**Desk voice companion in the shape of a cat**

**Who needs it and why**
- A regional library service puts one on each study desk, for adults and teenagers who practise a language by talking.
- It buys by tender for several years, and its own technicians do the repairs.

**What it is**
- A small cube with cat's ears, forelegs and a tail. A screen shows its face.
- It listens, sends speech over 2.4 GHz Wi-Fi to a dialogue service, and speaks the answer. It need not move.

**Goals**
- 3,000 a year.
- Middle price: cost counts as much as ease of repair.
- Visible face at least 25 mm square.
- At most 65 mm wide, 75 mm deep and 65 mm high, ornaments included; at most 70 g.
- Speech output 0.8 W.
- Hears a person 1 m away, also while it is speaking.
- Two hours of use on its battery.

**Use**
- Wake, louder and quieter are found by feel.
- Staff can restart a hung unit without opening it.
- Works while plugged in, indoors, at 10 to 30 °C.

**Must fit**
- Charges at 5 V through a standard USB Type-C socket, with 12.5 x 7 mm free for the plug's body.

**Rough handling, without damage**
- 30 N on the wake control.
- 30 N pushed against the face.
- 20 N from a plug pushed home.
- 20 N backwards near the tip of an ear.
- 15 N downwards near the end of the tail.

**Repair**
- Battery and charging socket can be changed with a small screwdriver, without heat or solvent.

---

Sizes are in mm. x runs right, y from the face to the rear, z up from the table.

**1. What the brief decides**

The ornaments stick out, so they will be grabbed. The tail is the worst case, because 15 N acts on a long lever. The repair rule asks for one way in, few screws and plugged leads. At 3,000 a year a mould pays for the plastic parts, so I design them for moulding in ABS.

**2. The screen and microphones set the cube**

A 1.3 inch square screen shows only 1.3 x 25.4 / 1.414 = 23.4. The 1.54 inch size shows 27.7, so I take that, behind a 29 window.

A 4.6 microphone seal stands at each side of the 31.6 panel. Half the width is 15.8 + 0.4 gap + 4.6 seal + 0.2 play + 0.8 rim = 21.8. With 0.2 clearance and a 2 wall a side, the body is 48 wide. I make it 48 high and 42 deep.

**3. Open at the front, with most parts on the face**

A box open at the bottom would hide its seam better. But the screen's bosses would then stand across the mould's draw, and the screen would have to be bonded deep inside.

I open the front instead. Plate, screen, main and microphone boards and cell form one unit that can be tested before it goes in. From front to rear:
- glass at 2.0 to 3.9, microphone strip at 4.6 to 5.8
- main board at 8.2 to 9.2, its plugs reaching 15.5
- carrier floor at 18.8, cell at 20.8 to 26.8
- a gap for the leads, then the speaker at 31 to 38 on foam

**4. Two screws hold the face**

Snap hooks would save the screws, but need a pry slot in a visible face. Instead, two carrier posts reach seats in the rear wall, and 1.7 x 8 screws draw them in with 6.5 of thread, point included. Each post bears on about 6 mm², so a 30 N push over one of them gives 30 / 6 = 5 MPa.

Both posts lie at z 21.8, so a push near the top or bottom edge can rock the face. A ledge 0.3 behind the plate stops it.

**5. Keys that survive a hard press**

Tongues cut in the roof would save three parts. A tongue 8 long and 2 thick, bent 0.5, strains 1.5 x 2 x 0.5 / 8² = 2.3%, about where ABS yields. I use separate caps, 5.6 x 4.6, with a ridge in each gap to find them by.

Each cap presses a 2 N switch through a silicone pad. After 1.0 of travel its feet land on the key board, so the switch sees an estimated 12 N at most. Wake is the middle key, so both rails share its load. The board is 2 thick: 30 x 27 / 4 = 203 Nmm over a 10 mm³ section averages 20 MPa, and it sinks about 0.06. At 1 thick it would sink 0.5, half the stroke.

**6. Ears moulded on, tail screwed on**

The ears are part of the shell. Each is solid behind a hollow front, and 20 N near the tip gives about 5 MPa in it. The roof at its foot sees 88 Nmm on each side over 11 x 2.2²/6 = 8.9 mm³, or 10 MPa.

The hooked tail would lock the shell in its mould, so it is separate. Straight back, its 41 length would make the product 83 deep. It sweeps right, away from the plug, and ends at 67. The worst section is 5.3 thick: 15 N x 25.3 = 380 Nmm over 14.6 mm³ gives 26 MPa, against about 40 for ABS.

At the root a square peg takes the twist and a 9 collar the bending. The screw sees about 15 x 22.1 / 4.5 = 74 N.

**7. Sound and radio kept apart**

The microphones face forward and the speaker faces the rear, on a closed foam ring. Short ducts lead from the holes beside the window past the screen's edge to the microphones. The speaker's 13 outlet holes give 41 mm². Its two hooks bend 0.5 over 9, a strain of 1.5 x 1.2 x 0.5 / 9² = 1.1%.

The film antenna sits under the rear of the roof, 10 behind the key board.

**8. Power, heat and the plug**

The cell holds 500 mAh, which is two hours at 250 mA. One of twice the capacity would add about 10 g and break the mass limit.

The speaker has 4 ohm. From a nearly empty cell an 8 ohm one would get at most 3.0² / 16 = 0.56 W, which is 0.24 short; this one can get 3.0² / 8 = 1.13 W before losses. On USB it could be driven past its 1.5 W, so the firmware limits the amplifier's signal to 2.53 V peak, on USB and on the cell: 2.53² / 8 = 0.8 W. That also spares the cell's 1 A plug.

The power switch disables the 3.3 V converter on USB and on the cell, so it also restarts a hung unit. Eighteen vents in the rear wall let heat out.

The socket board slides in floor rails. Two carrier fingers stand 0.2 before it and take the plug's push. The nearer one gets 20 x 26.9 / 31.7 = 17 N on about 0.9 mm², or 19 MPa.

**9. Making**

- Shell: ABS, moulded. Four slides form the sides, which therefore need no draft; the inside has 0.6°. The ears' hollow fronts would catch on the roof's slide, so it needs inserts that draw forwards first.
- Front plate, caps, carrier: ABS, simple two-plate moulds, with screw holes cored.
- Tail: ABS, moulded sideways, with a slide for the peg. It is solid, so it cools slowly.
- Screen film, foams, cell tape, silicone rings and pads: die-cut.
- Four FR4 boards: main, microphone, key and socket.
- Bought: screen, cell, boxed 1.5 W speaker, Wi-Fi module, antenna, switches, connectors, meshes, nine screws.

**10. Leads, assembly and service**

The main board's wire plugs have 2, 3, 5 and 6 ways, so none fits a wrong socket. Ribbons serve the screen and microphones. Slack behind the carrier lets the face come out while plugged in.

1. Screw the tail on from inside, then slide in the socket board, which would block that screw.
2. With the shell on its roof, fit antenna, speaker, caps and key board.
3. Bond the screen to the plate; add seals, microphone strip, main board and carrier.
4. Press on the antenna plug, tape in the cell, plug in the leads and test.
5. Slide the face home and drive the two lock screws.

For a new cell, undo two screws, push the posts forward, draw out the face, unplug the cell and pull its tape by the tab. Once the face's other leads are unplugged too, the socket board slides out forwards.

**11. Check against the brief**

- Size: met, about 55 x 67 x 57.5 within 65 x 75 x 65.
- Mass: 61 g estimated; to be weighed.
- Visible face: met, 27.7 square for the 25 asked.
- Speech output: met on USB, where the firmware holds it to 0.8 W. A nearly empty cell allows 3.0² / 8 = 1.13 W, less losses that are still to be measured; to be tested.
- Hearing at 1 m, also while it speaks, and Wi-Fi: to be tested. The firmware must cancel the speaker's echo, which isn't shown yet.
- Two hours: met only if the average draw stays at 250 mA, and an aged cell allows less. The draw has to be worked out; to be tested.
- Controls by feel: to be tested. The ridges end only 0.1 below the caps and may get in a broad finger's way; if so, they must be lowered.
- Restart without opening: met. The tail passes about 6 behind the switch knob, so it takes a fingernail.
- Plugged in at 10 to 30 °C: to be tested. I estimate 19 K over the room, so up to 49 °C, past the usual 45 for charging. Charging may pause while the unit keeps working; its current must then come down.
- USB-C: met. Plug room: met only with the parts centred. The tail's collar clears the plug space by 0.25, but the socket board can shift 0.2 and the tail 0.1, so the collar needs a flat there.
- 30 N on wake: board met at 20 MPa, against about 300 for FR4; rails and switch to be tested. An outer key would put 25 N on one rail.
- 30 N on the face: a post takes 5 MPa of ABS's 40 or so, which leaves 35 x 6 = 210 N for its lock screw's preload, but the screw's head bears on only 4.9 mm² and allows 40 x 4.9 = 196 N; the torque has to be set to suit. Carrier, glass and edges to be tested; the ledge laps the plate by only 0.3, less if it sits off centre.
- 20 N plug push: fingers met at 19 MPa, under half of what ABS bears. The push is low and may rock the face by the ledge's gap; to be tested.
- Ear: roof met on average, 10 MPa of about 40. The peak at the ear's sharp foot has to be worked out, or the foot rounded.
- Tail: body met on paper, 26 MPa of about 40. Peg, socket and any voids in the solid section to be tested.
- Repair: met for the cell, and for the socket together with its board. A broken ear costs a shell, and the screen is bonded to its plate.
- Price: not costed.

The cube weighs only about 0.6 N, so it must be held while plugging in.

design.py (build123d, millimetres) builds the pieces and their assembly, and ends with product, the parts list, where each made piece names the folder of its shop programs. Its other words: bodies: what moves as one, the first standing still; joins: how the copies of a body hold; joints: a tree, each at 0 in the pose drawn; cables: drawn only; order: each copy with the way it comes from, and how far; show: about six seconds of the product at work; yearly: how many are made in a year; spec: the ratings, loads, sizes and flows of such a product. Part 1 of 2:

FILE: design.py
"""Cat-eared cube voice companion: a moulded housing round a screen, two microphones, a speaker, a cell and four boards.

x runs to the right, y from the face to the rear, z up. Boards and gaskets are drawn flat, on z = 0.
"""
import math
from functools import cache

from build123d import *


# Body
WIDTH, HEIGHT, DEPTH, CORNER = 48, 48, 42, 6
MID = HEIGHT / 2
RIM, EDGE = 1.5, 0.5
CROWN_ROWS = [(0, 17.8, 5.5, 41), (0.8, 7.5, 14.5, 20)]  # the roof swells a little between keys and ears: height, half width, front, rear
WALL, ROOT_R = 2, 1  # at the mouth, and the radius inside the rear wall
DRAFT, SHUT_OFF = 0.6, 3  # degrees: of the room, ribs and bosses, and of faces where steel shuts on steel
INNER_X, ROOF, BACK = WIDTH / 2 - WALL, HEIGHT - WALL, DEPTH - WALL
RIB = 1  # ribs, rims and hooks at their tips
PLAY, LEAD_IN = 0.2, 0.3  # between a moulded face and what it locates, and the chamfer that leads it in
SLIDE_PLAY = 0.3  # round what slides in

# Front plate
PLATE_T, SEAM = 1.7, 0.2
WINDOW, WINDOW_R = 29, 0.6
MIC_HOLE_D, MIC_HOLE_X, MIC_Z = 1.7, 16.3, 28.5
DUCT_X, DUCT_W, DUCT_DEPTH = 16.3, 2.2, 0.8  # groove from each hole, past the screen's edge, to its microphone
GATE_RECESS = (5, 0.9, 0.4)  # in the lower edge, behind the face, so that what is left of the gate clears the shell
LEDGE_Y = PLATE_T + SLIDE_PLAY  # the carrier's posts set the face's depth; this ledge only backs it under a hard push

# Keys: caps that slide in the roof, each lying on the stem of a tact switch through a silicone pad
KEY_PITCH, KEY_Y, KEY_PLAY = 9.3, 10.5, 0.2
KEY_XS = (-KEY_PITCH, 0, KEY_PITCH)
CAP_W, CAP_L, CAP_TOP, CAP_R = 5.6, 4.6, 49.3, 0.5
NOTCH_W, NOTCH_L = 0.7, 2.4
HUMP_W, HUMP_L, HUMP_Y, HUMP_TOP = 2.1, 3.8, 10.2, 49.2  # a rounded ridge in each gap between the keys
LAMP_SLOT, LAMP_SLOT_R, LAMP_AT = (4.2, 2.2), 0.5, (-5, 16)
CAP_FOOT_T, TOE_OUT, TOE_T = 1, 1, 0.9  # the toes keep a cap under the roof, and are about 0.3 clear of it at rest
KEY_PAD, KEY_PAD_SEAT, PAD_GRIP = (3, 2), 0.5, 0.1  # diameter and thickness, how deep it sits in the cap, and how tight a side
CAP_STROKE = 1  # the switch clicks at 0.5; the pad takes the rest, with 12 N at the end, where the feet land on the board

# Arms. Rows: height, front foot, crest, rear foot, how far it stands proud
ARM_SINK = 0.8
ARM_ROWS = [(10.6, 18.2, 19.8, 22.0, -0.6), (11.3, 16.6, 19.6, 24.2, 0.8), (12.6, 15.5, 19.6, 27.4, 2.2), (14.5, 14.8, 20.4, 30.2, 3.1),
            (17.0, 15.0, 22.2, 32.0, 3.4), (19.5, 16.6, 23.9, 32.9, 3.3), (22.0, 19.0, 25.2, 33.2, 3.1), (24.5, 20.5, 25.8, 33.0, 2.8),
            (27.0, 21.2, 25.8, 32.2, 2.3), (29.5, 22.1, 25.8, 31.0, 1.7), (31.5, 23.2, 26.0, 29.6, 0.9), (33.2, 25.2, 26.4, 27.8, -0.6)]

# Ears. Rows: height, inner side, outer side, front, rear
EAR_X, EAR_Y, EAR_TURN = 11.5, 18.1, 4
EAR_ROWS = [(0, -5.2, 6.0, 0, 9.4), (2, -4.9, 5.2, 0.1, 8.5), (4, -4.3, 4.3, 0.2, 7.3), (6, -3.3, 3.3, 0.3, 5.9),
            (7.6, -2.3, 2.4, 0.4, 4.4), (8.8, -1.3, 1.5, 0.6, 3.1), (9.5, -0.3, 0.5, 1.1, 1.8)]
EAR_SECTION = [(0.5, 0), (0.72, 0), (0.88, 0.02), (0.97, 0.15), (1, 0.4), (0.96, 0.7), (0.81, 0.94), (0.56, 1),
               (0.29, 0.92), (0.1, 0.66), (0.01, 0.35), (0.01, 0.14), (0.07, 0.02), (0.25, 0)]  # fractions of a row's width and depth
EAR_HOLLOW = [(-0.5, 4.3, 2.7), (2, 4, 2.6), (4, 3.4, 2.4), (6, 2.5, 2.1), (7.6, 1.5, 1.7), (8.7, 0.4, 1.1)]  # height, half width, depth
EAR_HOLLOW_Y = -0.9
EAR_GROOVES = [((2.4, 0.4), (4.3, 0.9), 0.3), ((1.3, 0.4), (4.1, 2.1), 0.7), ((0.3, 0.6), (3.8, 3.3), 0.9), ((-0.2, 2.3), (3.4, 4.5), 0.7),
               ((0.0, 3.9), (2.9, 5.6), 0.4), ((0.4, 5.4), (2.3, 6.7), 0.2), ((0.6, 6.7), (1.6, 7.7), 0.1), ((-0.5, 5.0), (0.2, 8.2), 0.2),
               ((-1.1, 3.0), (-1.0, 7.0), -0.2), ((-1.9, 2.8), (-1.9, 5.6), -0.1), ((-2.7, 2.8), (-2.7, 4.0), -0.1),
               ((-3.1, 1.8), (-1.2, 1.8), 0.1)]  # from, to, bow: they fan out from the foot toward the outer rim
GROOVE_W, GROOVE_DEPTH = 0.5, 0.4

# Tail. Rows: point on its middle line, measured from the root, and thickness
TAIL_Z = 8
TAIL_ROWS = [((0, 0, 0), 8), ((0.8, 3.4, -0.3), 6.2), ((3.8, 6.8, -1.1), 5.3), ((9, 10, -1.4), 5), ((14.5, 13.4, 0.2), 4.9),
             ((17.1, 15.8, 1.6), 4.6), ((20, 18.4, 2.3), 4.4), ((22.6, 20.8, 1.4), 4.7), ((24, 22.1, -1), 5.1), ((24.1, 22.2, -3.8), 5.4)]
TAIL_END_WAY, TAIL_STEPS = (-0.14, -0.14, -0.98), 28
TAIL_CREASES, CREASE_D = (-0.4, 0.4), 0.5  # inside the hook, measured along it from the tip's centre
TAIL_PEG, TAIL_PEG_L, TAIL_PEG_KEY, TAIL_PLAY = 5, 3, 1.5, 0.1  # square with a cut corner; a screw draws the root against the wall
TAIL_BOSS, TAIL_BOSS_FLOOR, TAIL_COLLAR = 8, 1.5, (9, 1.4)
TAIL_BOSS_Y = DEPTH - TAIL_PEG_L - SLIDE_PLAY - TAIL_BOSS_FLOOR

# Screen, microphones and their gaskets
SCREEN_W, SCREEN_H, SCREEN_T, SCREEN_Z = 31.6, 35, 1.9, 22.7
GASKET_T = 0.3
GLASS_Y = PLATE_T + GASKET_T
CUSHION = (28, 10, 1)
PORT_X, PORT_D, MIC_PORT_D = 18.5, 2.2, 0.5
MIC_GASKET_D, MIC_GASKET_BORE, MIC_GASKET_T = 4.6, 1.5, 3
MESH_D, MESH_T = 4.5, 0.1
STRIP, STRIP_Y, STRIP_Z = (42.6, 12.8, 1.2), 4.6, 26
STRIP_SCREW_Z = 22.5

# Main board and its screws
MAIN, MAIN_Y, MAIN_Z, MAIN_R = (40.6, 37, 1), 8.2, 21.7, 2.5
MAIN_NOTCH = (9, 1)
SCREW_X, SCREW_V = 18.1, 15.6
MAIN_HOLES = [(i * SCREW_X, k * SCREW_V) for i in (-1, 1) for k in (-1, 1)]
MAIN_SCREWS = [(x, MAIN_Z + v) for x, v in MAIN_HOLES]
SCREW_D, SCREW_PITCH, PILOT_D, CLEAR_D, BOSS_D = 1.7, 0.64, 1.4, 2, 3.6
HEAD, HEAD_ROOM = (3.2, 1.4), 3.6
LONG_SCREW, STRIP_SCREW = 8, 4
TIP_ROOM = 0.55
BOARD_R = 1

# Radio module with its U.FL jack, and the film antenna under the rear of the roof, 10 or more from cell, magnet and boards
MODULE, MODULE_AT, SHIELD = (18, 19.2, 0.8), (0, 3.1, 0), (15.8, 17.6, 3.2)
JACK_AT, JACK_D, JACK_H, JACK_ROOM = (6, 7.14), 2, 1.25, 5
COAX_PLUG, COAX_BARREL, COAX_D = (3, 2), (1.4, 3), 0.81
ANTENNA, ANTENNA_Y, ANTENNA_LEAD = (25, 7, 0.2), 35, 100

# Carrier and cell
CARRIER_Y, CARRIER_T, TRAY_T = 18.8, 1.5, 1.1
CELL, CELL_Z, CELL_PLAY, SWELL_ROOM = (30, 32, 6), 20, (0.3, 0.4), 1.5
TAPE, PULL_TAB = (7, 34, 0.5), 5  # the tab is that part of the tape which stands above the cell
TAPE_Z = CELL_Z + CELL[1] / 2 + PULL_TAB - TAPE[1] / 2
TRAY_Y = CARRIER_Y + CARRIER_T
CELL_Y = TRAY_Y + TAPE[2]
CARRIER_REAR = CELL_Y + CELL[2] + CELL_PLAY[1]
LEG_W, FOOT_T = 5.8, 1.5
FOOT_Y = MAIN_Y + MAIN[2]
TRAY_GATE, FINGER_H, TRAY_R = 26, 6.5, 0.6

# Two lock screws through the rear wall draw the carrier's posts, and with them the face, into their seats
POSTS = [(-18.8, 21.8), (18.8, 21.8)]
POST_D, POST_BORE, POST_WEB = 4.4, 2.2, 2  # at the root
SEAT_D, SEAT_DEPTH, SEAT_FLOOR, LOCK_SINK = 6.4, 0.8, 1.5, 1.5
LOCK_Y = DEPTH - LOCK_SINK
POST_END = LOCK_Y - SEAT_FLOOR
POST_PILOT = LONG_SCREW - SEAT_FLOOR + TIP_ROOM

# Key board
KEY_BOARD, KEY_BOARD_Y, KEY_BOARD_Z = (29, 15, 2), 14, 41.7
RAIL_LAP = 1
SWITCH, STEM, SWITCH_H, SWITCH_TRAVEL = (2.8, 4.2, 1.4), (1.6, 2.2), 1.9, 0.25
STEM_GUIDE = 0.7
KEY_BOARD_FRONT = KEY_BOARD_Y - KEY_BOARD[1] / 2
KEY_BOARD_TOP = KEY_BOARD_Z + KEY_BOARD[2]
STEM_Z = KEY_BOARD_TOP + SWITCH_H
KEY_STOP_X, KEY_STOP = 5, (1, 2.6)

# Speaker
SPEAKER, SPEAKER_Y, SPEAKER_Z, SPEAKER_LEAD = (30, 20, 7), 31, 27, 80
DIAPHRAGM, SPEAKER_GASKET_T = (24, 14), 3  # with the rim round it
OUTLET_D, OUTLET_PITCH, OUTLET_ROWS = 2, 3.6, (4, 5, 4)
SPEAKER_RIB_H = 4
HOOK_Z, HOOK_W, BARB, HOOK_NOSE, HOOK_LAND = 28, 5, 0.5, 1.4, 0.4

# Vents in the rear wall, below and above the speaker
VENT_W, VENT_PITCH, VENT_COUNT = 1.6, 2.8, 9
VENT_ROWS = ((14.1, 2.4), (41.8, 4.8))  # height and length

# Socket board
SOCKET_BOARD, SOCKET_BOARD_Z = (35, 11, 1), 6.5
SOCKET_BOARD_SINK = 0.8  # its edge lies in the rear wall, so that the receptacle's mouth is flush
SOCKET_BOARD_FRONT = BACK + SOCKET_BOARD_SINK - SOCKET_BOARD[1]
SOCKET_BOARD_Y = SOCKET_BOARD_FRONT + SOCKET_BOARD[1] / 2
SOCKET_BOARD_TOP = SOCKET_BOARD_Z + SOCKET_BOARD[2]
TAIL_NOTCH = (9, 5.4)
USB_X, USB_MOUTH_Y = -11, DEPTH
USB_SHELL, USB_MOUTH, USB_TONGUE = (8.94, 3.26, 7.3), (8.34, 2.56, 6.2), (6.69, 0.7, 4.45)  # USB Type-C receptacle
USB_OPENING = (9.5, 3.9)  # outside it, 12.5 x 7 stay clear for a USB Type-C plug's body
USB_Z = SOCKET_BOARD_TOP + USB_SHELL[1] / 2

# Power switch, beside the receptacle; its case ends at the board's edge
SLIDER, SLIDER_TRAVEL, KNOB, KNOB_L, KNOB_GUIDE = (9, 3.6, 3.5), 2, 1.5, 2, 1
SLIDER_X, SLIDER_Y = -USB_X, BACK + SOCKET_BOARD_SINK - SLIDER[1] / 2
KNOB_Z = SOCKET_BOARD_TOP + SLIDER[2] / 2

# JST SH wire plugs and 0.5 mm ribbon sockets
SH_PITCH, SH_T, SH_H, SH_MATED = 1, 2.9, 4.25, 6.3
SH_NOSE_T, SH_NOSE_L, SH_KEY, SH_GRIP = 1.8, 3, 0.3, 0.04
RIBBON_PITCH, RIBBON_T, RIBBON_SOCKET = 0.5, 0.3, (5.7, 2)
WIRE_D = 0.7
# Where they sit on their boards: x, y and turn; a wire socket by its middle, a ribbon socket by its mouth.
# On the main board each plug lies at an open side of the carrier, with 3 or more for a jaw at either end.
USB_SOCKET, KEY_SOCKET, SPEAKER_SOCKET, CELL_SOCKET = (-SCREW_X, -5.2, 90), (-SCREW_X, 5.7, 90), (SCREW_X, -7.2, -90), (-9.5, 16.2, 0)
SCREEN_RIBBON, MIC_RIBBON, STRIP_RIBBON = (0, -16.3, 0), (18.6, STRIP_Z - MAIN_Z, 90), (12, 0, 90)
SUPPLY_SOCKET, KEY_BOARD_SOCKET = (SLIDER_X, -0.8, 180), (9, 4.5, 0)

# Cored pilot holes: mouth, the way they run, and depth
X, Y, Z = Vector(1, 0, 0), Vector(0, 1, 0), Vector(0, 0, 1)
PLATE_PILOTS = [*[((x, MAIN_Y, z), -Y, MAIN_Y - PLATE_T) for x, z in MAIN_SCREWS],
                *[((x, STRIP_Y, STRIP_SCREW_Z), -Y, STRIP_SCREW - STRIP[2] + TIP_ROOM) for x in (-PORT_X, PORT_X)]]
CARRIER_PILOTS = [((x, POST_END, z), -Y, POST_PILOT) for x, z in POSTS]
TAIL_PILOTS = [((0, -TAIL_PEG_L, 0), Y, LONG_SCREW - TAIL_BOSS_FLOOR - SLIDE_PLAY + TIP_ROOM)]

ON_BASE = (Align.CENTER, Align.CENTER, Align.MIN)
UNDER_TOP = (Align.CENTER, Align.CENTER, Align.MAX)


def across(y):
    """The plane across the body at depth y; its sketches are drawn in x and z, and a negative extrusion runs to the rear."""
    return Plane.XZ.offset(-y)


def lean(length, angle=DRAFT):
    """How far a drafted face moves over a length."""
    return length * math.tan(math.radians(angle))


def facing_rear(x, y, z):
    """The place of a flat piece that stands upright with its top side to the rear."""
    return Location(Plane((x, y, z), x_dir=(-1, 0, 0), z_dir=(0, 1, 0)))


def on_board(spot, height):
    return Location((spot[0], spot[1], height), (0, 0, spot[2]))


def under_board(spot):
    """The place of a side-entry socket on a board's underside."""
    return on_board(spot, -SH_T / 2) * Location((0, -SH_H / 2, 0), (-90, 0, 0))


def tail_peg(grow=0):
    """Section of the tail's peg: a square with one corner cut, so that it goes in one way only."""
    with BuildSketch() as section:
        Rectangle(TAIL_PEG + 2 * grow, TAIL_PEG + 2 * grow)
        chamfer(section.vertices().group_by(Axis.Y)[-1].sort_by(Axis.X)[0], TAIL_PEG_KEY)
    return section.sketch


def lead_in(y, x, z, w, h, way):
    """The chamfer at the mouth of a w x h pocket that runs from depth y, to the rear (way 1) or to the front (-1)."""
    with BuildPart() as funnel:
        with BuildSketch(across(y)):
            with Locations((x, z)):
                Rectangle(w + 2 * LEAD_IN, h + 2 * LEAD_IN)
        extrude(amount=-way * LEAD_IN, taper=45)
    return funnel.part


def pilots(rows):
    """What the pilot holes take away, each with its draft and its lead-in."""
    with BuildPart() as holes:
        for mouth, way, depth in rows:
            with Locations(Plane(mouth, z_dir=way)):
                Cone(PILOT_D / 2, PILOT_D / 2 - lean(depth), depth, align=ON_BASE)
                Cone(PILOT_D / 2 + LEAD_IN, PILOT_D / 2 - LEAD_IN, 2 * LEAD_IN, align=ON_BASE)
    return holes.part


def rails(board, front, z, root_z):
    """The pair of rails in which a board slides from the front: each a grooved bar on a web that joins roof or floor at root_z."""
    w, length, t = board
    edge, slot_h = w / 2 + SLIDE_PLAY, t + PLAY
    with BuildPart() as pair:
        with BuildSketch(across(front)):
            with Locations((edge + RIB, z - RIB)):
                Rectangle(RAIL_LAP + SLIDE_PLAY + RIB, slot_h + 2 * RIB, align=(Align.MAX, Align.MIN))
            with Locations((edge + RIB / 2, (z + root_z) / 2)):
                Rectangle(RIB, abs(root_z - z))
        extrude(amount=front - BACK - EDGE, taper=-DRAFT)
        mirror(about=Plane.YZ)
    return pair.part


def board_slot(board, front, z):
    """The groove in a pair of rails, whose end stops the board. The face that the board lies on has no draft."""
    w, length, t = board
    with BuildPart() as slot:
        for y, grow in ((front, lean(length)), (front + length, 0)):
            with BuildSketch(across(y)):
                with Locations((0, z)):
                    Rectangle(w + 2 * (PLAY + grow), t + PLAY + grow, align=(Align.CENTER, Align.MIN))
        loft()
        add(lead_in(front, 0, z + (t + PLAY + lean(length)) / 2, w + 2 * (PLAY + lean(length)), t + PLAY + lean(length), 1))
    return slot.part


def hook_windows():
    """The openings in the rear wall through which the mould forms the barbs of the speaker's hooks."""
    with BuildPart() as windows:
        with BuildSketch(across(SPEAKER_Y)):
            with Locations((SPEAKER[0] / 2 + PLAY, HOOK_Z)):
                Rectangle(PLAY + BARB + HOOK_LAND, HOOK_W + 2 * PLAY, align=(Align.MAX, Align.CENTER))
        extrude(amount=SPEAKER_Y - DEPTH, taper=-SHUT_OFF)
        mirror(about=Plane.YZ)
    return windows.part


def speaker_hooks():
    """A snap hook at each side of the speaker, before its window frees the barb."""
    face_x, tip_x, end_y = SPEAKER[0] / 2 + PLAY, SPEAKER[0] / 2 - BARB, SPEAKER_Y - HOOK_NOSE
    with BuildPart() as hooks:
        with BuildSketch(Plane.XY.offset(HOOK_Z)):
            with BuildLine():
                Polyline((tip_x, BACK), (tip_x, SPEAKER_Y - HOOK_LAND), (face_x + PLAY, end_y), (face_x + RIB, end_y),
                         (face_x + RIB + lean(BACK - end_y, SHUT_OFF + DRAFT), BACK), close=True)
            make_face()
        extrude(amount=HOOK_W, both=True)
        with BuildSketch(across(end_y)):
            with Locations((face_x, HOOK_Z)):
                Rectangle(HOOK_W, HOOK_W)
        extrude(amount=end_y - DEPTH, taper=-DRAFT, mode=Mode.INTERSECT)
        mirror(about=Plane.YZ)
    return hooks.part


def humps():
    """The two rounded ridges between the keys."""
    with BuildPart() as pair:
        axis_z = HUMP_TOP - HUMP_W / 2
        with BuildSketch(Plane((KEY_PITCH / 2, HUMP_Y, axis_z), x_dir=Y, z_dir=X)):
            SlotOverall(HUMP_L, HUMP_W)
            Rectangle(HUMP_L, HUMP_W, align=(Align.CENTER, Align.MAX), mode=Mode.INTERSECT)
        revolve(axis=Axis((KEY_PITCH / 2, HUMP_Y, axis_z), Y))
        mirror(about=Plane.YZ)
    return pair.part


@cache
def room():
    """The room inside the shell, and the step that takes the front plate."""
    with BuildPart() as inside:
        with BuildSketch(across(LEDGE_Y)):
            with Locations((0, MID)):
                RectangleRounded(WIDTH - 2 * WALL, HEIGHT - 2 * WALL, CORNER - WALL)
        extrude(amount=LEDGE_Y - BACK, taper=DRAFT)
        fillet(inside.edges().group_by(Axis.Y)[-1], ROOT_R)
        with BuildSketch(across(0)):
            with Locations((0, MID)):
                RectangleRounded(WIDTH - 2 * RIM, HEIGHT - 2 * RIM, CORNER - RIM)
        extrude(amount=-LEDGE_Y, taper=DRAFT)
    return inside.part


@cache
def arms():
    """Both arms: steep in front, fading into the wall behind."""
    foot = WIDTH / 2 - ARM_SINK
    with BuildPart() as pair:
        for z, front, crest, rear, proud in ARM_ROWS:
            rise = proud + ARM_SINK
            with BuildSketch(Plane.XY.offset(z)):
                with BuildLine():
                    Bezier((foot, front), (foot + 1.6 * rise, front + 0.2 * (crest - front)), (foot + rise, crest + 0.3 * (rear - crest)), (foot, rear))
                    Line((foot, rear), (foot, front))
                make_face()
        loft()
        mirror(about=Plane.YZ)
    return pair.part


def ear_hollow(y):
    with BuildPart() as hollow:
        for z, half, depth in EAR_HOLLOW:
            with BuildSketch(Plane((0, y, z))):
                with BuildLine():
                    Bezier((-half, 0), (-0.7 * half, 1.33 * depth), (0.7 * half, 1.33 * depth), (half, 0))
                    Line((half, 0), (-half, 0))
                make_face()
        loft()
    return hollow.part


@cache
def ears():
    """Both ears, standing on the roof: pointed hoods with a hollow, ribbed front."""
    with BuildPart() as grooves:
        with BuildSketch(Plane.XZ):
            for start, end, bow in EAR_GROOVES:
                with BuildLine(mode=Mode.PRIVATE) as line:
                    SagittaArc(start, end, bow)
                SlotArc(line.edge(), GROOVE_W)
        extrude(amount=-EAR_ROWS[0][-1])
        add(ear_hollow(EAR_HOLLOW_Y + GROOVE_DEPTH), mode=Mode.INTERSECT)
    with BuildPart() as ear:
        for z, inner, outer, front, rear in EAR_ROWS:
            with BuildSketch(Plane.XY.offset(z)):
                with BuildLine():
                    Spline([(inner + u * (outer - inner), front + v * (rear - front)) for u, v in EAR_SECTION], periodic=True)
                make_face()
        loft()
        add(ear_hollow(EAR_HOLLOW_Y), mode=Mode.SUBTRACT)
        add(grooves.part, mode=Mode.SUBTRACT)
    with BuildPart() as pair:
        with Locations(Location((EAR_X, EAR_Y, HEIGHT), (0, 0, EAR_TURN))):
            add(ear.part)
        mirror(about=Plane.YZ)
    return pair.part


@cache
def make_shell():
    """Slides form the four sides, so these need no draft; all inside it draws toward the open front."""
    with BuildPart() as shell:
        with BuildSketch(across(0)):
            with Locations((0, MID)):
                RectangleRounded(WIDTH, HEIGHT, CORNER)
        extrude(amount=-DEPTH)
        fillet(shell.edges().group_by(Axis.Y)[0], EDGE)
        chamfer(shell.edges().group_by(Axis.Y)[-1], EDGE)
        add(arms())

        # The roof's crown, and the humps between the keys
        for rise, half, front, rear in CROWN_ROWS:
            with BuildSketch(Plane((0, (front + rear) / 2, HEIGHT + rise))):
                Ellipse(half, (rear - front) / 2)
        loft()
        add(humps())
        add(room(), mode=Mode.SUBTRACT)

        # Openings for the keys, and the lamp's slot
        with BuildSketch(Plane.XY.offset(ROOF - EDGE)):
            with Locations(*[(x, KEY_Y - CAP_L / 2 - KEY_PLAY) for x in KEY_XS]):
                Rectangle(CAP_W + 2 * KEY_PLAY, CAP_L + 2 * KEY_PLAY, align=(Align.CENTER, Align.MIN))
                Rectangle(CAP_W + 2 * NOTCH_W, NOTCH_L, align=(Align.CENTER, Align.MIN))
            with Locations(LAMP_AT):
                RectangleRounded(*LAMP_SLOT, LAMP_SLOT_R)
        extrude(amount=CAP_TOP + EDGE - ROOF, mode=Mode.SUBTRACT)

        # Rails for the key board and for the socket board
        for board, front, z, root_z in ((KEY_BOARD, KEY_BOARD_FRONT, KEY_BOARD_Z, HEIGHT - RIM), (SOCKET_BOARD, SOCKET_BOARD_FRONT, SOCKET_BOARD_Z, RIM)):
            add(rails(board, front, z, root_z))
            add(board_slot(board, front, z), mode=Mode.SUBTRACT)

        # Speaker: outlet, ribs above and below, a hook at each side
        with BuildSketch(across(BACK)):
            for row, count in enumerate(OUTLET_ROWS):
                with Locations((0, SPEAKER_Z + (row - 1) * OUTLET_PITCH)), GridLocations(OUTLET_PITCH, 0, count, 1):
                    Circle(OUTLET_D / 2)
        extrude(amount=-WALL, mode=Mode.SUBTRACT)
        with BuildSketch(across(BACK - SPEAKER_RIB_H)):
            with Locations((0, SPEAKER_Z)), GridLocations(0, SPEAKER[1] + 2 * PLAY + RIB, 1, 2):
                Rectangle(DIAPHRAGM[0], RIB)
        extrude(amount=-SPEAKER_RIB_H, taper=-DRAFT)
        add(lead_in(BACK - SPEAKER_RIB_H, 0, SPEAKER_Z, SPEAKER[0], SPEAKER[1] + 2 * PLAY - 2 * lean(LEAD_IN), 1), mode=Mode.SUBTRACT)
        add(speaker_hooks())
        add(hook_windows(), mode=Mode.SUBTRACT)

        # Vents
        with BuildSketch(across(BACK)):
            for z, length in VENT_ROWS:
                with Locations((0, z)), GridLocations(VENT_PITCH, 0, VENT_COUNT, 1):
                    SlotOverall(length, VENT_W, rotation=90)
        extrude(amount=-WALL, mode=Mode.SUBTRACT)

        # Flat-floored seats for the carrier's posts, with the lock screws' heads sunk behind them
        with BuildSketch(across(POST_END - SEAT_DEPTH)):
            with Locations(*POSTS):
                Circle(SEAT_D / 2)
        extrude(amount=POST_END - SEAT_DEPTH - BACK - EDGE, taper=-DRAFT)
        post_tip = POST_D / 2 - lean(POST_END - TRAY_Y)
        with Locations(*[facing_rear(x, POST_END - SEAT_DEPTH, z) for x, z in POSTS]):
            Cylinder(post_tip + PLAY, SEAT_DEPTH, align=ON_BASE, mode=Mode.SUBTRACT)
            Cone(post_tip + PLAY + LEAD_IN, post_tip + PLAY - LEAD_IN, 2 * LEAD_IN, align=ON_BASE, mode=Mode.SUBTRACT)
        with Locations(*[facing_rear(x, DEPTH, z) for x, z in POSTS]):
            CounterBoreHole(CLEAR_D / 2, HEAD_ROOM / 2, LOCK_SINK, DEPTH - POST_END)

        # Openings for the USB-C receptacle and the power switch's knob, and a pocket for the switch's case
        with BuildSketch(across(BACK)):
            with Locations((USB_X, USB_Z)):
                SlotOverall(*USB_OPENING)
            with Locations((SLIDER_X, KNOB_Z)):
                Rectangle(KNOB + SLIDER_TRAVEL + 2 * (SLIDE_PLAY + PLAY), KNOB + 2 * (SLIDE_PLAY + PLAY))
        extrude(amount=-WALL, mode=Mode.SUBTRACT)
        with Locations((SLIDER_X, BACK, SOCKET_BOARD_TOP)):
            Box(SLIDER[0] + 2 * (SLIDE_PLAY + PLAY), SOCKET_BOARD_SINK + PLAY, SLIDER[2] + SLIDE_PLAY + PLAY, align=(Align.CENTER, Align.MIN, Align.MIN), mode=Mode.SUBTRACT)

        # Socket for the tail's peg, with a floor for its screw
        with BuildSketch(across(TAIL_BOSS_Y)):
            with Locations((0, TAIL_Z)):
                RectangleRounded(TAIL_BOSS, TAIL_BOSS, RIB)
        extrude(amount=TAIL_BOSS_Y - DEPTH + EDGE, taper=-DRAFT)
        with BuildSketch(across(DEPTH - TAIL_PEG_L - SLIDE_PLAY)):
            with Locations((0, TAIL_Z)):
                add(tail_peg(TAIL_PLAY))
        extrude(amount=-TAIL_PEG_L - SLIDE_PLAY, taper=-DRAFT, mode=Mode.SUBTRACT)
        with Locations(Plane((0, TAIL_BOSS_Y, TAIL_Z), z_dir=Y)):
            Cylinder(CLEAR_D / 2, TAIL_BOSS_FLOOR, align=ON_BASE, mode=Mode.SUBTRACT)
        add(ears())
    return shell.part


def ducts():
    """The sound ducts in the back of the front plate."""
    with BuildPart() as grooves:
        with BuildSketch(across(PLATE_T)):
            with Locations((0, MIC_Z)), GridLocations(DUCT_X + PORT_X, 0, 2, 1):
                SlotCenterToCenter(PORT_X - DUCT_X, DUCT_W)
        extrude(amount=DUCT_DEPTH)
    return grooves.part


def gate_recess():
    with BuildPart() as recess:
        with Locations((0, PLATE_T, RIM + SEAM)):
            Box(*GATE_RECESS, align=(Align.CENTER, Align.MAX, Align.MIN))
    return recess.part


@cache
def make_front_plate():
    inset, rim_y = RIM + SEAM, GLASS_Y + SCREEN_T
    with BuildPart() as plate:
        with BuildSketch(across(0)):
            with Locations((0, MID)):
                RectangleRounded(WIDTH - 2 * inset, HEIGHT - 2 * inset, CORNER - inset)
                RectangleRounded(WINDOW, WINDOW, WINDOW_R, mode=Mode.SUBTRACT)
            with Locations((-MIC_HOLE_X, MIC_Z), (MIC_HOLE_X, MIC_Z)):
                Circle(MIC_HOLE_D / 2, mode=Mode.SUBTRACT)
        extrude(amount=-PLATE_T)
        add(ducts(), mode=Mode.SUBTRACT)
        add(gate_recess(), mode=Mode.SUBTRACT)

        # Rim round the screen, open for its ribbon, and rims round the microphone gaskets, which also stiffen the ducts
        with BuildPart():
            with BuildSketch(across(PLATE_T)):
                with Locations((0, SCREEN_Z)):
                    RectangleRounded(SCREEN_W + 2 * (PLAY + RIB), SCREEN_H + 2 * (PLAY + RIB), RIB)
                with Locations((0, MIC_Z)):
                    RectangleRounded(2 * (INNER_X - PLAY), MIC_GASKET_D + 2 * (PLAY + RIB), MIC_GASKET_D / 2)
            extrude(amount=PLATE_T - rim_y, taper=DRAFT)
            with BuildSketch(across(PLATE_T)):
                with Locations((0, SCREEN_Z)):
                    Rectangle(SCREEN_W + 2 * PLAY, SCREEN_H + 2 * PLAY)
                with Locations((0, MIC_Z)):
                    SlotCenterToCenter(2 * PORT_X, MIC_GASKET_D + 2 * PLAY)
                Rectangle(MAIN_NOTCH[0], MID)
            extrude(amount=PLATE_T - rim_y, taper=-DRAFT, mode=Mode.SUBTRACT)
            add(lead_in(rim_y, 0, SCREEN_Z, SCREEN_W + 2 * PLAY, SCREEN_H + 2 * PLAY, -1), mode=Mode.SUBTRACT)

        # Bosses for the main board and the microphone strip
        for (x, top, z), *_ in PLATE_PILOTS:
            with BuildSketch(across(top)):
                with Locations((x, z)):
                    Circle(BOSS_D / 2)
            extrude(amount=top - PLATE_T, taper=-DRAFT)
        add(pilots(PLATE_PILOTS), mode=Mode.SUBTRACT)

        # Ribs that keep the key board in its rails
        with BuildSketch(across(KEY_BOARD_FRONT - SLIDE_PLAY)):
            with Locations((0, KEY_BOARD_Z + KEY_BOARD[2] / 2)), GridLocations(2 * KEY_STOP_X, 0, 2, 1):
                Rectangle(*KEY_STOP)
        extrude(amount=KEY_BOARD_FRONT - SLIDE_PLAY - PLATE_T, taper=-DRAFT)
    return plate.part


def cap_tunnel(length):
    """The tunnel in a key cap, through which its switch slides in."""
    foot_z, seat_z = CAP_STROKE - SWITCH_H, KEY_PAD[1] - KEY_PAD_SEAT
    with BuildPart() as tunnel:
        with BuildSketch(Plane.XY.offset(foot_z)):
            Rectangle(CAP_W - 2 * CAP_FOOT_T, length)
        extrude(amount=seat_z - foot_z, taper=SHUT_OFF)
    return tunnel.part


@cache
def make_key_cap():
    """Its origin lies on the switch's stem."""
    foot_z = CAP_STROKE - SWITCH_H
    with BuildPart() as cap:
        with BuildSketch(Plane.XY.offset(foot_z + TOE_T)):
            RectangleRounded(CAP_W, CAP_L, CAP_R + PLAY)
        extrude(amount=CAP_TOP - STEM_Z - foot_z - TOE_T, taper=DRAFT)
        fillet(cap.edges().group_by(Axis.Z)[-1], CAP_R)

        # A tunnel for the switch leaves a foot on each side, with a toe at either end; the pad sits in the tunnel's roof
        with Locations((0, 0, foot_z)):
            Box(CAP_W, CAP_L + 2 * TOE_OUT, TOE_T, align=ON_BASE)
        add(cap_tunnel(2 * CAP_L), mode=Mode.SUBTRACT)
        with Locations((0, 0, KEY_PAD[1])):
            Cylinder(KEY_PAD[0] / 2 - PAD_GRIP, KEY_PAD_SEAT, align=UNDER_TOP, mode=Mode.SUBTRACT)
    return cap.part


def make_key_pad():
    """Gives the key its overtravel, and brings the push to the middle of the stem."""
    with BuildPart() as pip:
        Cylinder(KEY_PAD[0] / 2, KEY_PAD[1], align=ON_BASE)
    return pip.part


@cache
def make_tail():
    points = [Vector(p) for p, _ in TAIL_ROWS]
    spine = Spline(points, tangents=[(0, 1, 0), TAIL_END_WAY], tangent_scalars=(1, 1)).edge()
    stations = [spine.param_at_point(p) for p in points]
    tip_r = TAIL_ROWS[-1][1] / 2

    # Round sections along the middle line, then a dome
    sections, sideways = [], X
    for t in (k / TAIL_STEPS for k in range(TAIL_STEPS + 1)):
        row = min(sum(s <= t for s in stations[1:]), len(stations) - 2)
        share = (t - stations[row]) / (stations[row + 1] - stations[row])
        way = spine % t
        sideways = (sideways - way * sideways.dot(way)).normalized()
        sections.append((Plane(spine @ t, sideways, way), (TAIL_ROWS[row][1] * (1 - share) + TAIL_ROWS[row + 1][1] * share) / 2))
    end = sections[-1][0]
    with BuildPart() as tail:
        add(Solid.make_loft([Wire.make_circle(r, plane) for plane, r in sections]))
        with BuildSketch(Plane(end.origin, end.x_dir, -end.y_dir)):
            Circle(tip_r)
            Rectangle(2 * tip_r, 2 * tip_r, align=Align.MIN, mode=Mode.INTERSECT)
        revolve(axis=Axis(end.origin, end.z_dir))

        # Creases on the inside of the hook
        outward = Vector(points[-1].X, points[-1].Y).normalized()
        with Locations(Plane(end.origin, outward - way * outward.dot(way), way)), Locations(*[(CREASE_D, 0, along) for along in TAIL_CREASES]):
            Torus(tip_r + CREASE_D, CREASE_D / 2, mode=Mode.SUBTRACT)

        # The peg takes the twist, and the collar round it the bending
        with BuildSketch(across(0)):
            Circle(TAIL_COLLAR[0] / 2)
        extrude(amount=-TAIL_COLLAR[1])
        with BuildSketch(across(0)):
            add(tail_peg())
        extrude(amount=TAIL_PEG_L)
        chamfer(tail.faces().sort_by(Axis.Y)[0].edges(), LEAD_IN)
        add(pilots(TAIL_PILOTS), mode=Mode.SUBTRACT)
    return tail.part


@cache
def make_carrier():
    """A tray on four hollow legs, which the main board's screws hold; the cell lies in it from the rear, between two posts."""
    pocket_w, pocket_h = CELL[0] + 2 * CELL_PLAY[0], CELL[1] + 2 * CELL_PLAY[1]
    tray = (pocket_w + 2 * TRAY_T, pocket_h + 2 * TRAY_T, TRAY_R + TRAY_T)
    finger_y = SOCKET_BOARD_FRONT - PLAY
    with BuildPart() as carrier:
        # Floor, with a lug for each leg and post
        with BuildSketch(across(CARRIER_Y)):
            with Locations((0, CELL_Z)):
                RectangleRounded(*tray)
            with Locations((0, MAIN_Z)), GridLocations(0, 2 * SCREW_V, 1, 2):
                SlotCenterToCenter(2 * SCREW_X, LEG_W)
            with Locations((0, POSTS[0][1])):
                SlotCenterToCenter(2 * POSTS[1][0], POST_D)
        extrude(amount=-CARRIER_T)

        # The tray's walls; at the bottom they run on as two fingers, which take the push of the USB plug from the socket board
        with BuildSketch(across(TRAY_Y)):
            with Locations((0, CELL_Z)):
                RectangleRounded(*tray)
        extrude(amount=TRAY_Y - finger_y, taper=DRAFT)
        with BuildPart(mode=Mode.SUBTRACT) as pocket:
            with BuildSketch(across(TRAY_Y)):
                with Locations((0, CELL_Z)):
                    RectangleRounded(pocket_w, pocket_h, TRAY_R + PLAY)
            extrude(amount=TRAY_Y - finger_y, taper=-DRAFT)
            fillet(pocket.edges().group_by(Axis.Y)[0], TRAY_R)
        with BuildSketch(across(CARRIER_REAR)):
            with Locations((0, MID)):
                Rectangle(WIDTH, HEIGHT)
            with Locations((0, SOCKET_BOARD_Z + SOCKET_BOARD[2] / 2)), GridLocations(tray[0], 0, 2, 1):
                Rectangle(LEG_W, FINGER_H, mode=Mode.SUBTRACT)
        extrude(amount=CARRIER_REAR - finger_y, mode=Mode.SUBTRACT)

        # Legs, with a well for each screw
        with BuildSketch(across(CARRIER_Y)):
            with Locations(*MAIN_SCREWS):
                Circle(LEG_W / 2)
        extrude(amount=CARRIER_Y - FOOT_Y, taper=DRAFT)
        with BuildSketch(across(FOOT_Y + FOOT_T)):
            with Locations(*MAIN_SCREWS):
                Circle(HEAD_ROOM / 2)
        extrude(amount=FOOT_Y + FOOT_T - POST_END, taper=-DRAFT, mode=Mode.SUBTRACT)
        with Locations(*[facing_rear(x, FOOT_Y, z) for x, z in MAIN_SCREWS]):
            Cylinder(CLEAR_D / 2, FOOT_T, align=ON_BASE, mode=Mode.SUBTRACT)

        # Posts, webbed to the walls and cored from the front as far as their pilots
        with BuildSketch(across(TRAY_Y)):
            with Locations(*POSTS):
                Circle(POST_D / 2)
        extrude(amount=TRAY_Y - POST_END, taper=DRAFT)
        chamfer(carrier.edges().group_by(Axis.Y)[-1], LEAD_IN)
        with BuildSketch(across(TRAY_Y)):
            with Locations((0, POSTS[0][1])), GridLocations(tray[0] + EDGE, 0, 2, 1):
                Rectangle(POST_WEB, POST_WEB)
        extrude(amount=TRAY_Y - CARRIER_REAR, taper=DRAFT)
        with BuildSketch(across(CARRIER_Y)):
            with Locations(*POSTS):
                Circle(POST_BORE / 2)
        extrude(amount=CARRIER_Y - POST_END + POST_PILOT, taper=DRAFT, mode=Mode.SUBTRACT)
        add(pilots(CARRIER_PILOTS), mode=Mode.SUBTRACT)

        # The tray's top is open for the cell's lead and the tape's tab, and its floor is slotted over the module's jack
        with BuildSketch(across(CARRIER_Y)):
            with Locations((0, CELL_Z + CELL[1] / 2)):
                Rectangle(TRAY_GATE, MID, align=(Align.CENTER, Align.MIN))
            with Locations((AT_JACK.position.X, AT_JACK.position.Z)):
                Circle(JACK_ROOM / 2)
                Rectangle(JACK_ROOM, MID, align=(Align.CENTER, Align.MIN))
        extrude(amount=CARRIER_Y - finger_y, taper=-DRAFT, mode=Mode.SUBTRACT)
    return carrier.part


# Boards

def make_main_board():
    with BuildPart() as board:
        with BuildSketch():
            RectangleRounded(*MAIN[:2], MAIN_R)
            with Locations((0, -MAIN[1] / 2 - BOARD_R)):
                RectangleRounded(MAIN_NOTCH[0], 2 * (MAIN_NOTCH[1] + BOARD_R), BOARD_R, mode=Mode.SUBTRACT)
            with Locations(*MAIN_HOLES):
                Circle(CLEAR_D / 2, mode=Mode.SUBTRACT)
        extrude(amount=MAIN[2])
    return board.part


def make_microphone_strip():
    with BuildPart() as board:
        with BuildSketch():
            RectangleRounded(*STRIP[:2], BOARD_R)
            with Locations((0, STRIP_SCREW_Z - STRIP_Z)), GridLocations(2 * PORT_X, 0, 2, 1):
                Circle(CLEAR_D / 2, mode=Mode.SUBTRACT)
            with Locations((0, MIC_Z - STRIP_Z)), GridLocations(2 * PORT_X, 0, 2, 1):
                Circle(MIC_PORT_D / 2, mode=Mode.SUBTRACT)
        extrude(amount=STRIP[2])
    return board.part


def make_key_board():
    with BuildPart() as board:
        with BuildSketch():
            RectangleRounded(*KEY_BOARD[:2], BOARD_R / 2)
        extrude(amount=KEY_BOARD[2])
    return board.part


def make_socket_board():
    with BuildPart() as board:
        with BuildSketch():
            RectangleRounded(*SOCKET_BOARD[:2], BOARD_R / 2)
            with Locations((0, SOCKET_BOARD[1] / 2)):
                RectangleRounded(TAIL_NOTCH[0], 2 * TAIL_NOTCH[1], BOARD_R, mode=Mode.SUBTRACT)
        extrude(amount=SOCKET_BOARD[2])
    return board.part


# Gaskets and pads, drawn at their free thickness

def make_screen_gasket():
    """A frame of stiff film that bonds the screen to the plate; its two wings roof the sound ducts, and bear the microphone gaskets."""
    with BuildPart() as gasket:
        with BuildSketch() as frame:
            with Locations((0, SCREEN_Z - MID)):
                Rectangle(SCREEN_W, SCREEN_H)
            with Locations((0, MIC_Z - MID)):
                SlotCenterToCenter(2 * PORT_X, MIC_GASKET_D)
            fillet(frame.vertices().filter_by_position(Axis.X, -SCREEN_W / 2 - PLAY, SCREEN_W / 2 + PLAY), EDGE)
            with Locations((0, MIC_Z - MID)), GridLocations(2 * PORT_X, 0, 2, 1):
                Circle(PORT_D / 2, mode=Mode.SUBTRACT)
            RectangleRounded(WINDOW, WINDOW, WINDOW_R, mode=Mode.SUBTRACT)
        extrude(amount=GASKET_T)
    return gasket.part


def pad(w, h, t):
    with BuildPart() as block:
        with BuildSketch():
            RectangleRounded(w, h, BOARD_R)
        extrude(amount=t)
    return block.part


def make_screen_cushion():
    return pad(*CUSHION)


def make_cell_tape():
    return pad(*TAPE)


def make_microphone_gasket():
    with BuildPart() as gasket:
        Cylinder(MIC_GASKET_D / 2, MIC_GASKET_T, align=ON_BASE)
        Hole(MIC_GASKET_BORE / 2)
    return gasket.part


def make_speaker_gasket():
    with BuildPart() as gasket:
        with BuildSketch():
            RectangleRounded(*SPEAKER[:2], BOARD_R)
            SlotOverall(*DIAPHRAGM, mode=Mode.SUBTRACT)
        extrude(amount=SPEAKER_GASKET_T)
    return gasket.part


# Bought parts

def make_screen():
    with BuildPart() as screen:
        Box(SCREEN_W, SCREEN_H, SCREEN_T, align=ON_BASE)
    return screen.part


def make_cell():
    with BuildPart() as cell:
        Box(*CELL, align=ON_BASE)
        fillet(cell.edges().filter_by(Axis.Y), 1.5)
    return cell.part


def make_speaker():
    with BuildPart() as speaker:
        add(pad(*SPEAKER))
        with BuildSketch(Plane.XY.offset(SPEAKER[2])):
            SlotOverall(DIAPHRAGM[0] - 2 * PLAY, DIAPHRAGM[1] - 2 * PLAY)
        extrude(amount=-1, mode=Mode.SUBTRACT)
    return speaker.part


def make_dust_mesh():
    with BuildPart() as mesh:
        Cylinder(MESH_D / 2, MESH_T, align=ON_BASE)
    return mesh.part


def make_switch():
    with BuildPart() as switch:
        Box(*SWITCH, align=ON_BASE)
        with BuildSketch(Plane.XY.offset(SWITCH[2])):
            Rectangle(STEM[0] + 0.06, STEM[1] + 0.06)
        extrude(amount=-STEM_GUIDE - SWITCH_TRAVEL, mode=Mode.SUBTRACT)
    return switch.part


def make_switch_stem():
    with BuildPart() as stem:
        with BuildSketch(Plane.XY.offset(SWITCH_H)):
            Rectangle(*STEM)
        extrude(amount=SWITCH[2] - STEM_GUIDE - SWITCH_H)
    return stem.part


def make_power_switch():
    with BuildPart() as case:
        Box(*SLIDER, align=ON_BASE)
        with Locations((0, SLIDER[1] / 2, SLIDER[2] / 2)):
            Box(KNOB + SLIDER_TRAVEL, KNOB_GUIDE, KNOB + 0.06, align=(Align.CENTER, Align.MAX, Align.CENTER), mode=Mode.SUBTRACT)
    return case.part


def make_power_knob():
    with BuildPart() as knob:
        with Locations((-SLIDER_TRAVEL / 2, SLIDER[1] / 2 + KNOB_L, SLIDER[2] / 2)):
            Box(KNOB, KNOB_L + KNOB_GUIDE - 0.03, KNOB, align=(Align.CENTER, Align.MAX, Align.CENTER))
    return knob.part


def make_radio_module():
    with BuildPart() as module:
        Box(*MODULE, align=ON_BASE)
        with BuildSketch():
            Rectangle(*SHIELD[:2])
            with Locations(JACK_AT):
                Rectangle(JACK_ROOM, JACK_ROOM, mode=Mode.SUBTRACT)
        extrude(amount=SHIELD[2])
        with Locations((*JACK_AT, MODULE[2])):
            Cylinder(JACK_D / 2, JACK_H, align=ON_BASE)
    return module.part


def make_antenna():
    return pad(*ANTENNA)


def make_antenna_plug():
    """U.FL plug; its origin lies on the top of the jack, and the lead leaves along +y."""
    with BuildPart() as plug:
        Cylinder(COAX_PLUG[0] / 2, COAX_PLUG[1])
        Box(*COAX_BARREL, COAX_PLUG[1] / 2, align=(Align.CENTER, Align.MIN, Align.MIN))
        Cylinder((JACK_D - SH_GRIP) / 2, JACK_H, align=UNDER_TOP, mode=Mode.SUBTRACT)
    return plug.part


def make_usb_receptacle():
    """USB Type-C, top mount; the middle of its mouth is the origin and the plug comes from +z."""
    with BuildPart() as usb:
        for (w, h, deep), mode in ((USB_SHELL, Mode.ADD), (USB_MOUTH, Mode.SUBTRACT)):
            with BuildSketch():
                RectangleRounded(w, h, 0.4 * h)
            extrude(amount=-deep, mode=mode)
        with Locations((0, 0, -USB_MOUTH[2])):
            Box(*USB_TONGUE, align=ON_BASE)
    return usb.part


def plug_nose(ways, grip=0):
    with BuildSketch() as nose:
        Rectangle((ways + 0.8) * SH_PITCH + grip, SH_NOSE_T + grip)
        with Locations((0, SH_NOSE_T / 2)), GridLocations(ways * SH_PITCH, 0, 2, 1):
            Rectangle(2 * SH_KEY, 2 * SH_KEY)
    return nose.sketch


def make_wire_socket(ways):
    with BuildPart() as socket:
        Box((ways + 2) * SH_PITCH, SH_T, SH_H, align=ON_BASE)
        with BuildSketch(Plane.XY.offset(SH_H)):
            add(plug_nose(ways))
        extrude(amount=-SH_NOSE_L, mode=Mode.SUBTRACT)
    return socket.part


def make_wire_plug(ways):
    """Drawn as it sits in its socket."""
    with BuildPart() as plug:
        with Locations((0, 0, SH_H)):
            Box((ways + 2) * SH_PITCH, SH_T - 0.1, SH_MATED - SH_H, align=ON_BASE)
        with BuildSketch(Plane.XY.offset(SH_H)):
            add(plug_nose(ways, SH_GRIP))
        extrude(amount=-SH_NOSE_L)
    return plug.part


def make_ribbon_socket(ways):
    """Its mouth is at the origin and faces -y."""
    deep, high = RIBBON_SOCKET
    with BuildPart() as socket:
        Box(ways * RIBBON_PITCH + 3.1, deep, high, align=(Align.CENTER, Align.MIN, Align.MIN))
        with Locations((0, 0, high / 2)):
            Box((ways + 1) * RIBBON_PITCH, deep / 2, RIBBON_T + 0.1, align=(Align.CENTER, Align.MIN, Align.CENTER), mode=Mode.SUBTRACT)
    return socket.part


def make_screw(length, blunt=False):
    """Thread-forming screw with a cross recess."""
    head_d, head_h = HEAD
    tip_r, point = (SCREW_D / 2 - PLAY, PLAY) if blunt else (0.15, 0.8 * SCREW_D)
    with BuildPart() as screw:
        with BuildSketch(Plane.XZ):
            with BuildLine():
                Polyline((0, -length), (tip_r, -length), (SCREW_D / 2, point - length), (SCREW_D / 2, 0), (head_d / 2, 0),
                         (head_d / 2, 0.6 * head_h), (0.35 * head_d, head_h), (0, head_h), close=True)
            make_face()
        revolve()
        with Locations((0, 0, head_h)), PolarLocations(0, 2, angular_range=180):
            Box(SCREW_D, SCREW_D / 4, head_h / 2, align=UNDER_TOP, mode=Mode.SUBTRACT)
    return screw.part

# Places
AT_MAIN = facing_rear(0, MAIN_Y, MAIN_Z)
AT_STRIP = facing_rear(0, STRIP_Y, STRIP_Z)
AT_KEY_BOARD = Location((0, KEY_BOARD_Y, KEY_BOARD_Z))
AT_SOCKET_BOARD = Location((0, SOCKET_BOARD_Y, SOCKET_BOARD_Z))
AT_USB_PLUG, AT_CELL_PLUG, AT_KEY_PLUG, AT_SPEAKER_PLUG, AT_SCREEN_RIBBON, AT_MIC_RIBBON = (
    AT_MAIN * on_board(spot, MAIN[2]) for spot in (USB_SOCKET, CELL_SOCKET, KEY_SOCKET, SPEAKER_SOCKET, SCREEN_RIBBON, MIC_RIBBON))
AT_STRIP_RIBBON = AT_STRIP * on_board(STRIP_RIBBON, STRIP[2])
AT_SUPPLY_PLUG, AT_KEY_BOARD_PLUG = AT_SOCKET_BOARD * under_board(SUPPLY_SOCKET), AT_KEY_BOARD * under_board(KEY_BOARD_SOCKET)
AT_MODULE = AT_MAIN * on_board(MODULE_AT, MAIN[2])
AT_JACK = AT_MODULE * Location((*JACK_AT, MODULE[2] + JACK_H))
AT_ANTENNA = Location((0, ANTENNA_Y, ROOF - lean(ANTENNA_Y - LEDGE_Y) - ANTENNA[2]), (-DRAFT, 0, 0))
AT_SLIDER = Location((SLIDER_X, SLIDER_Y, SOCKET_BOARD_TOP))
AT_SWITCHES = [Location((x, KEY_Y, KEY_BOARD_TOP)) for x in KEY_XS]

if __name__ == "__main__":
    switch, stem, long_screw = make_switch(), make_switch_stem(), make_screw(LONG_SCREW)
    strip_screw = make_screw(STRIP_SCREW, blunt=True)
    assembly = Compound(children=[
        Location() * make_shell(),  # Shell-1
        Location() * make_front_plate(),  # Front plate-1
        *[Location((x, KEY_Y, STEM_Z)) * make_key_cap() for x in KEY_XS],  # Key cap
        *[Location((x, KEY_Y, STEM_Z)) * make_key_pad() for x in KEY_XS],  # Key pad
        Location((0, DEPTH, TAIL_Z)) * make_tail(),  # Tail-1
        Location((0, TAIL_BOSS_Y, TAIL_Z), (90, 0, 0)) * long_screw,  # Tail screw-1
        facing_rear(0, PLATE_T, MID) * make_screen_gasket(),  # Screen gasket-1
        facing_rear(0, GLASS_Y, SCREEN_Z) * make_screen(),  # Screen-1
        facing_rear(0, GLASS_Y + SCREEN_T, STRIP_Z) * make_screen_cushion(),  # Screen cushion-1
        *[facing_rear(x, GLASS_Y + MESH_T, MIC_Z) * make_microphone_gasket() for x in (-PORT_X, PORT_X)],  # Microphone gasket
        *[facing_rear(x, GLASS_Y, MIC_Z) * make_dust_mesh() for x in (-PORT_X, PORT_X)],  # Dust mesh
        AT_STRIP * make_microphone_strip(),  # Microphone strip-1
        *[facing_rear(x, STRIP_Y + STRIP[2], STRIP_SCREW_Z) * strip_screw for x in (-PORT_X, PORT_X)],  # Strip screw
        AT_MAIN * make_main_board(),  # Main board-1
        AT_MODULE * make_radio_module(),  # Radio module-1
        AT_JACK * make_antenna_plug(),  # Antenna plug-1
        AT_ANTENNA * make_antenna(),  # Antenna-1
        AT_SCREEN_RIBBON * make_ribbon_socket(12),  # Screen ribbon socket-1
        *[place * make_ribbon_socket(6) for place in (AT_MIC_RIBBON, AT_STRIP_RIBBON)],  # Microphone ribbon socket
        AT_USB_PLUG * make_wire_socket(6),  # Supply socket-1
        AT_SUPPLY_PLUG * make_wire_socket(6),  # Supply side socket-1
        *[place * make_wire_plug(6) for place in (AT_USB_PLUG, AT_SUPPLY_PLUG)],  # Supply plug
        AT_CELL_PLUG * make_wire_socket(3),  # Cell socket-1
        AT_CELL_PLUG * make_wire_plug(3),  # Cell plug-1
        AT_SPEAKER_PLUG * make_wire_socket(2),  # Speaker socket-1
        AT_SPEAKER_PLUG * make_wire_plug(2),  # Speaker plug-1
        AT_KEY_PLUG * make_wire_socket(5),  # Key lead socket-1
        AT_KEY_BOARD_PLUG * make_wire_socket(5),  # Side entry socket-1
        *[place * make_wire_plug(5) for place in (AT_KEY_PLUG, AT_KEY_BOARD_PLUG)],  # Key lead plug
        Location() * make_carrier(),  # Carrier-1
        *[facing_rear(x, FOOT_Y + FOOT_T, z) * long_screw for x, z in MAIN_SCREWS],  # Board screw
        facing_rear(0, TRAY_Y, TAPE_Z) * make_cell_tape(),  # Cell tape-1
        facing_rear(0, CELL_Y, CELL_Z) * make_cell(),  # Cell-1
        AT_KEY_BOARD * make_key_board(),  # Key board-1
        *[place * switch for place in AT_SWITCHES],  # Tact switch
        *[place * stem for place in AT_SWITCHES],  # Switch stem
        facing_rear(0, BACK - SPEAKER_GASKET_T, SPEAKER_Z) * make_speaker_gasket(),  # Speaker gasket-1
        facing_rear(0, SPEAKER_Y, SPEAKER_Z) * make_speaker(),  # Speaker-1
        AT_SOCKET_BOARD * make_socket_board(),  # Socket board-1
        facing_rear(USB_X, USB_MOUTH_Y, USB_Z) * make_usb_receptacle(),  # USB-C receptacle-1
        AT_SLIDER * make_power_switch(),  # Power switch-1
        AT_SLIDER * make_power_knob(),  # Power knob-1
        *[facing_rear(x, LOCK_Y, z) * long_screw for x, z in POSTS],  # Lock screw
    ])


def lead(finishes, d, pitch, *stations):
    """Wires side by side; a station is the middle of the lead, the way it runs, and the way its row lies."""
    return [{"d": d, "finish": finish,
             "through": [["housing", list(Vector(at) + row * pitch * (k - (len(finishes) - 1) / 2)), list(way)] for at, way, row in stations]}
            for k, finish in enumerate(finishes)]


def wires(*colours):
    return [f"{colour} plastic" for colour in colours]


def plug_top(place):
    return (place * Location((0, 0, SH_MATED))).position


def ribbon_mouth(place):
    return (place * Location((0, 0, RIBBON_SOCKET[1] / 2))).position


def leads():
    usb, cell, key, speaker, supply, keys = map(plug_top, (AT_USB_PLUG, AT_CELL_PLUG, AT_KEY_PLUG, AT_SPEAKER_PLUG, AT_SUPPLY_PLUG, AT_KEY_BOARD_PLUG))
    screen, mic, strip = map(ribbon_mouth, (AT_SCREEN_RIBBON, AT_MIC_RIBBON, AT_STRIP_RIBBON))
    coax = (AT_JACK * Location((0, COAX_BARREL[1], COAX_PLUG[1] / 4))).position
    bend, flat_bend, fold = 2.6, 4.6, 1.5  # radii of a lead, of a lead in its own plane, and of the ribbons
    # The slack lies behind the carrier, each lead in a place of its own, and lets the face come right out
    slack_y, loop_x, bunched = CELL_Y + CELL[2] + SWELL_ROOM + WIRE_D / 2, 1, 0.8
    turn_y, low_z, key_z = slack_y - bend, supply.Z + flat_bend, keys.Z - bend - flat_bend
    cell_y, cell_top = CELL_Y + CELL[2] + WIRE_D / 2, CELL_Z + CELL[1] / 2
    speaker_y, speaker_x = SPEAKER_Y + SPEAKER[2] / 2, -DIAPHRAGM[0] / 2
    speaker_loop_x, coax_loop_z = 12.5, 7.4  # where these two leads turn back
    coax_x, coax_z, feed = coax.X - 1.5, cell_top + 3, Vector(coax.X - 4, ANTENNA_Y - 2, AT_ANTENNA.position.Z - COAX_D / 2)
    screen_y, floor_z, edge_x = GLASS_Y + SCREEN_T / 2, WALL + 1, 0.5 - INNER_X
    return [
        # Supply lead, main board to socket board, in a loop at the lower right
        *lead(wires("red", "green", "white", "black", "orange", "violet"), WIRE_D, SH_PITCH,
              (usb, Y, Z), ((usb.X, turn_y, usb.Z), Y, Z), ((usb.X - bend, slack_y, usb.Z), -X, Z),
              ((loop_x, slack_y, low_z + 2 * flat_bend), -X, Z * bunched), ((loop_x - flat_bend, slack_y, low_z + flat_bend), -Z, -X * bunched),
              ((loop_x, slack_y, low_z), X, -Z * bunched), ((supply.X - flat_bend, slack_y - 0.6, low_z + bend), X, -Z * bunched),
              ((supply.X, supply.Y - bend, supply.Z + bend), -Z, -X), (supply, Y, -X)),
        # Cell lead, over the cell's top edge and onto its back
        *lead(wires("red", "yellow", "black"), WIRE_D, SH_PITCH,
              (cell, Y, -X), ((cell.X, cell_y - bend + 0.4, cell.Z), Y, -X), ((cell.X, cell_y + 0.4, cell.Z - bend), -Z, -X), ((cell.X, cell_y, cell_top - 6), -Z, -X)),
        # Key lead, in a loop at the upper right and over the carrier's top edge
        *lead(wires("black", "blue", "white", "green", "yellow"), WIRE_D, SH_PITCH,
              (key, Y, Z), ((key.X, turn_y, key.Z), Y, Z), ((key.X - bend, slack_y, key.Z), -X, Z),
              ((loop_x, slack_y, key_z - 2 * flat_bend + 1), -X, Z * bunched), ((loop_x - flat_bend, slack_y, key_z - flat_bend + 0.5), Z, X * bunched),
              ((loop_x, slack_y, key_z), X, -Z * bunched), ((keys.X - flat_bend, slack_y, key_z), X, -Z * bunched),
              ((keys.X, slack_y, keys.Z - bend), Z, X), ((keys.X, turn_y, keys.Z), -Y, X), (keys, -Y, X)),
        # Speaker lead, in a loop under the speaker
        *lead(wires("black", "red"), WIRE_D, SH_PITCH,
              (speaker, Y, -Z), ((speaker.X, speaker_y - 2 * bend, speaker.Z), Y, -Z), ((speaker.X + bend, speaker_y - bend, speaker.Z), X, -Z),
              ((speaker_loop_x, speaker_y - bend, speaker.Z), X, -Z), ((speaker_loop_x + bend, speaker_y, speaker.Z), Y, -Z),
              ((speaker_loop_x, speaker_y + bend, speaker.Z), -X, -Z), ((speaker_x + bend, speaker_y, speaker.Z - 0.5), -X, -Z), ((speaker_x, speaker_y, SPEAKER_Z - SPEAKER[1] / 2), Z, -X)),
        # Antenna lead, over the cell and in a loop down the left side
        *lead(wires("grey"), COAX_D, 0,
              (coax, Z, X), ((coax.X, coax.Y, coax_z - bend), Z, X), ((coax.X, coax.Y + bend, coax_z), Y, X), ((coax_x, turn_y, coax_z), Y, X),
              ((coax_x, slack_y, coax_z - bend), -Z, X), ((coax_x, slack_y, coax_loop_z), -Z, X), ((coax_x - bend, slack_y, coax_loop_z - bend), -X, X),
              ((coax_x - 2 * bend, slack_y, coax_loop_z), Z, X), ((feed.X, slack_y, feed.Z - bend), Z, X), ((feed.X, slack_y + bend, feed.Z), Y, X), (feed, Y, X)),
        # Screen ribbon, round the main board's lower edge
        *lead(["#c8801e plastic"] * 12, RIBBON_T, RIBBON_PITCH,
              (screen, -Z, X), ((0, screen.Y, floor_z + fold), -Z, X), ((0, screen.Y - fold, floor_z), -Y, X), ((0, screen_y + fold, floor_z), -Y, X),
              ((0, screen_y, SCREEN_Z - SCREEN_H / 2), Z, X)),
        # Microphone ribbon, round its left edge
        *lead(["white plastic"] * 6, RIBBON_T, RIBBON_PITCH,
              (mic, -X, Z), ((edge_x + fold, mic.Y, mic.Z), -X, Z), ((edge_x, mic.Y - fold, mic.Z), -Y, Z),
              ((edge_x + fold, mic.Y - 2 * fold, mic.Z), X, Z), ((strip.X - 4, mic.Y - 2 * fold, mic.Z), X, Z), (strip, X, Z)),
    ]


def made(name, material, finish):
    return {name: {"folder": name.lower().replace(" ", "_"), "material": material, "finish": finish}}


def put(*copies, way, travel):
    return {"put": list(copies), "from": list(way), "travel": travel}


def copies(name, count):
    return [f"{name}-{k + 1}" for k in range(count)]


SIDES = ("left", "middle", "right")
SWITCH_NAME = "tact switch KMR221G 4.2 x 2.8 x 1.9, 2 N, travel 0.25, 32 V 50 mA"
SLIDER_NAME = "slide switch JS102011SAQN, right angle, travel 2, with detents, 6 V 0.3 A"
WHITE = "#f4f4f2 plastic"

product = {
    "name": "Cat-eared cube voice companion",
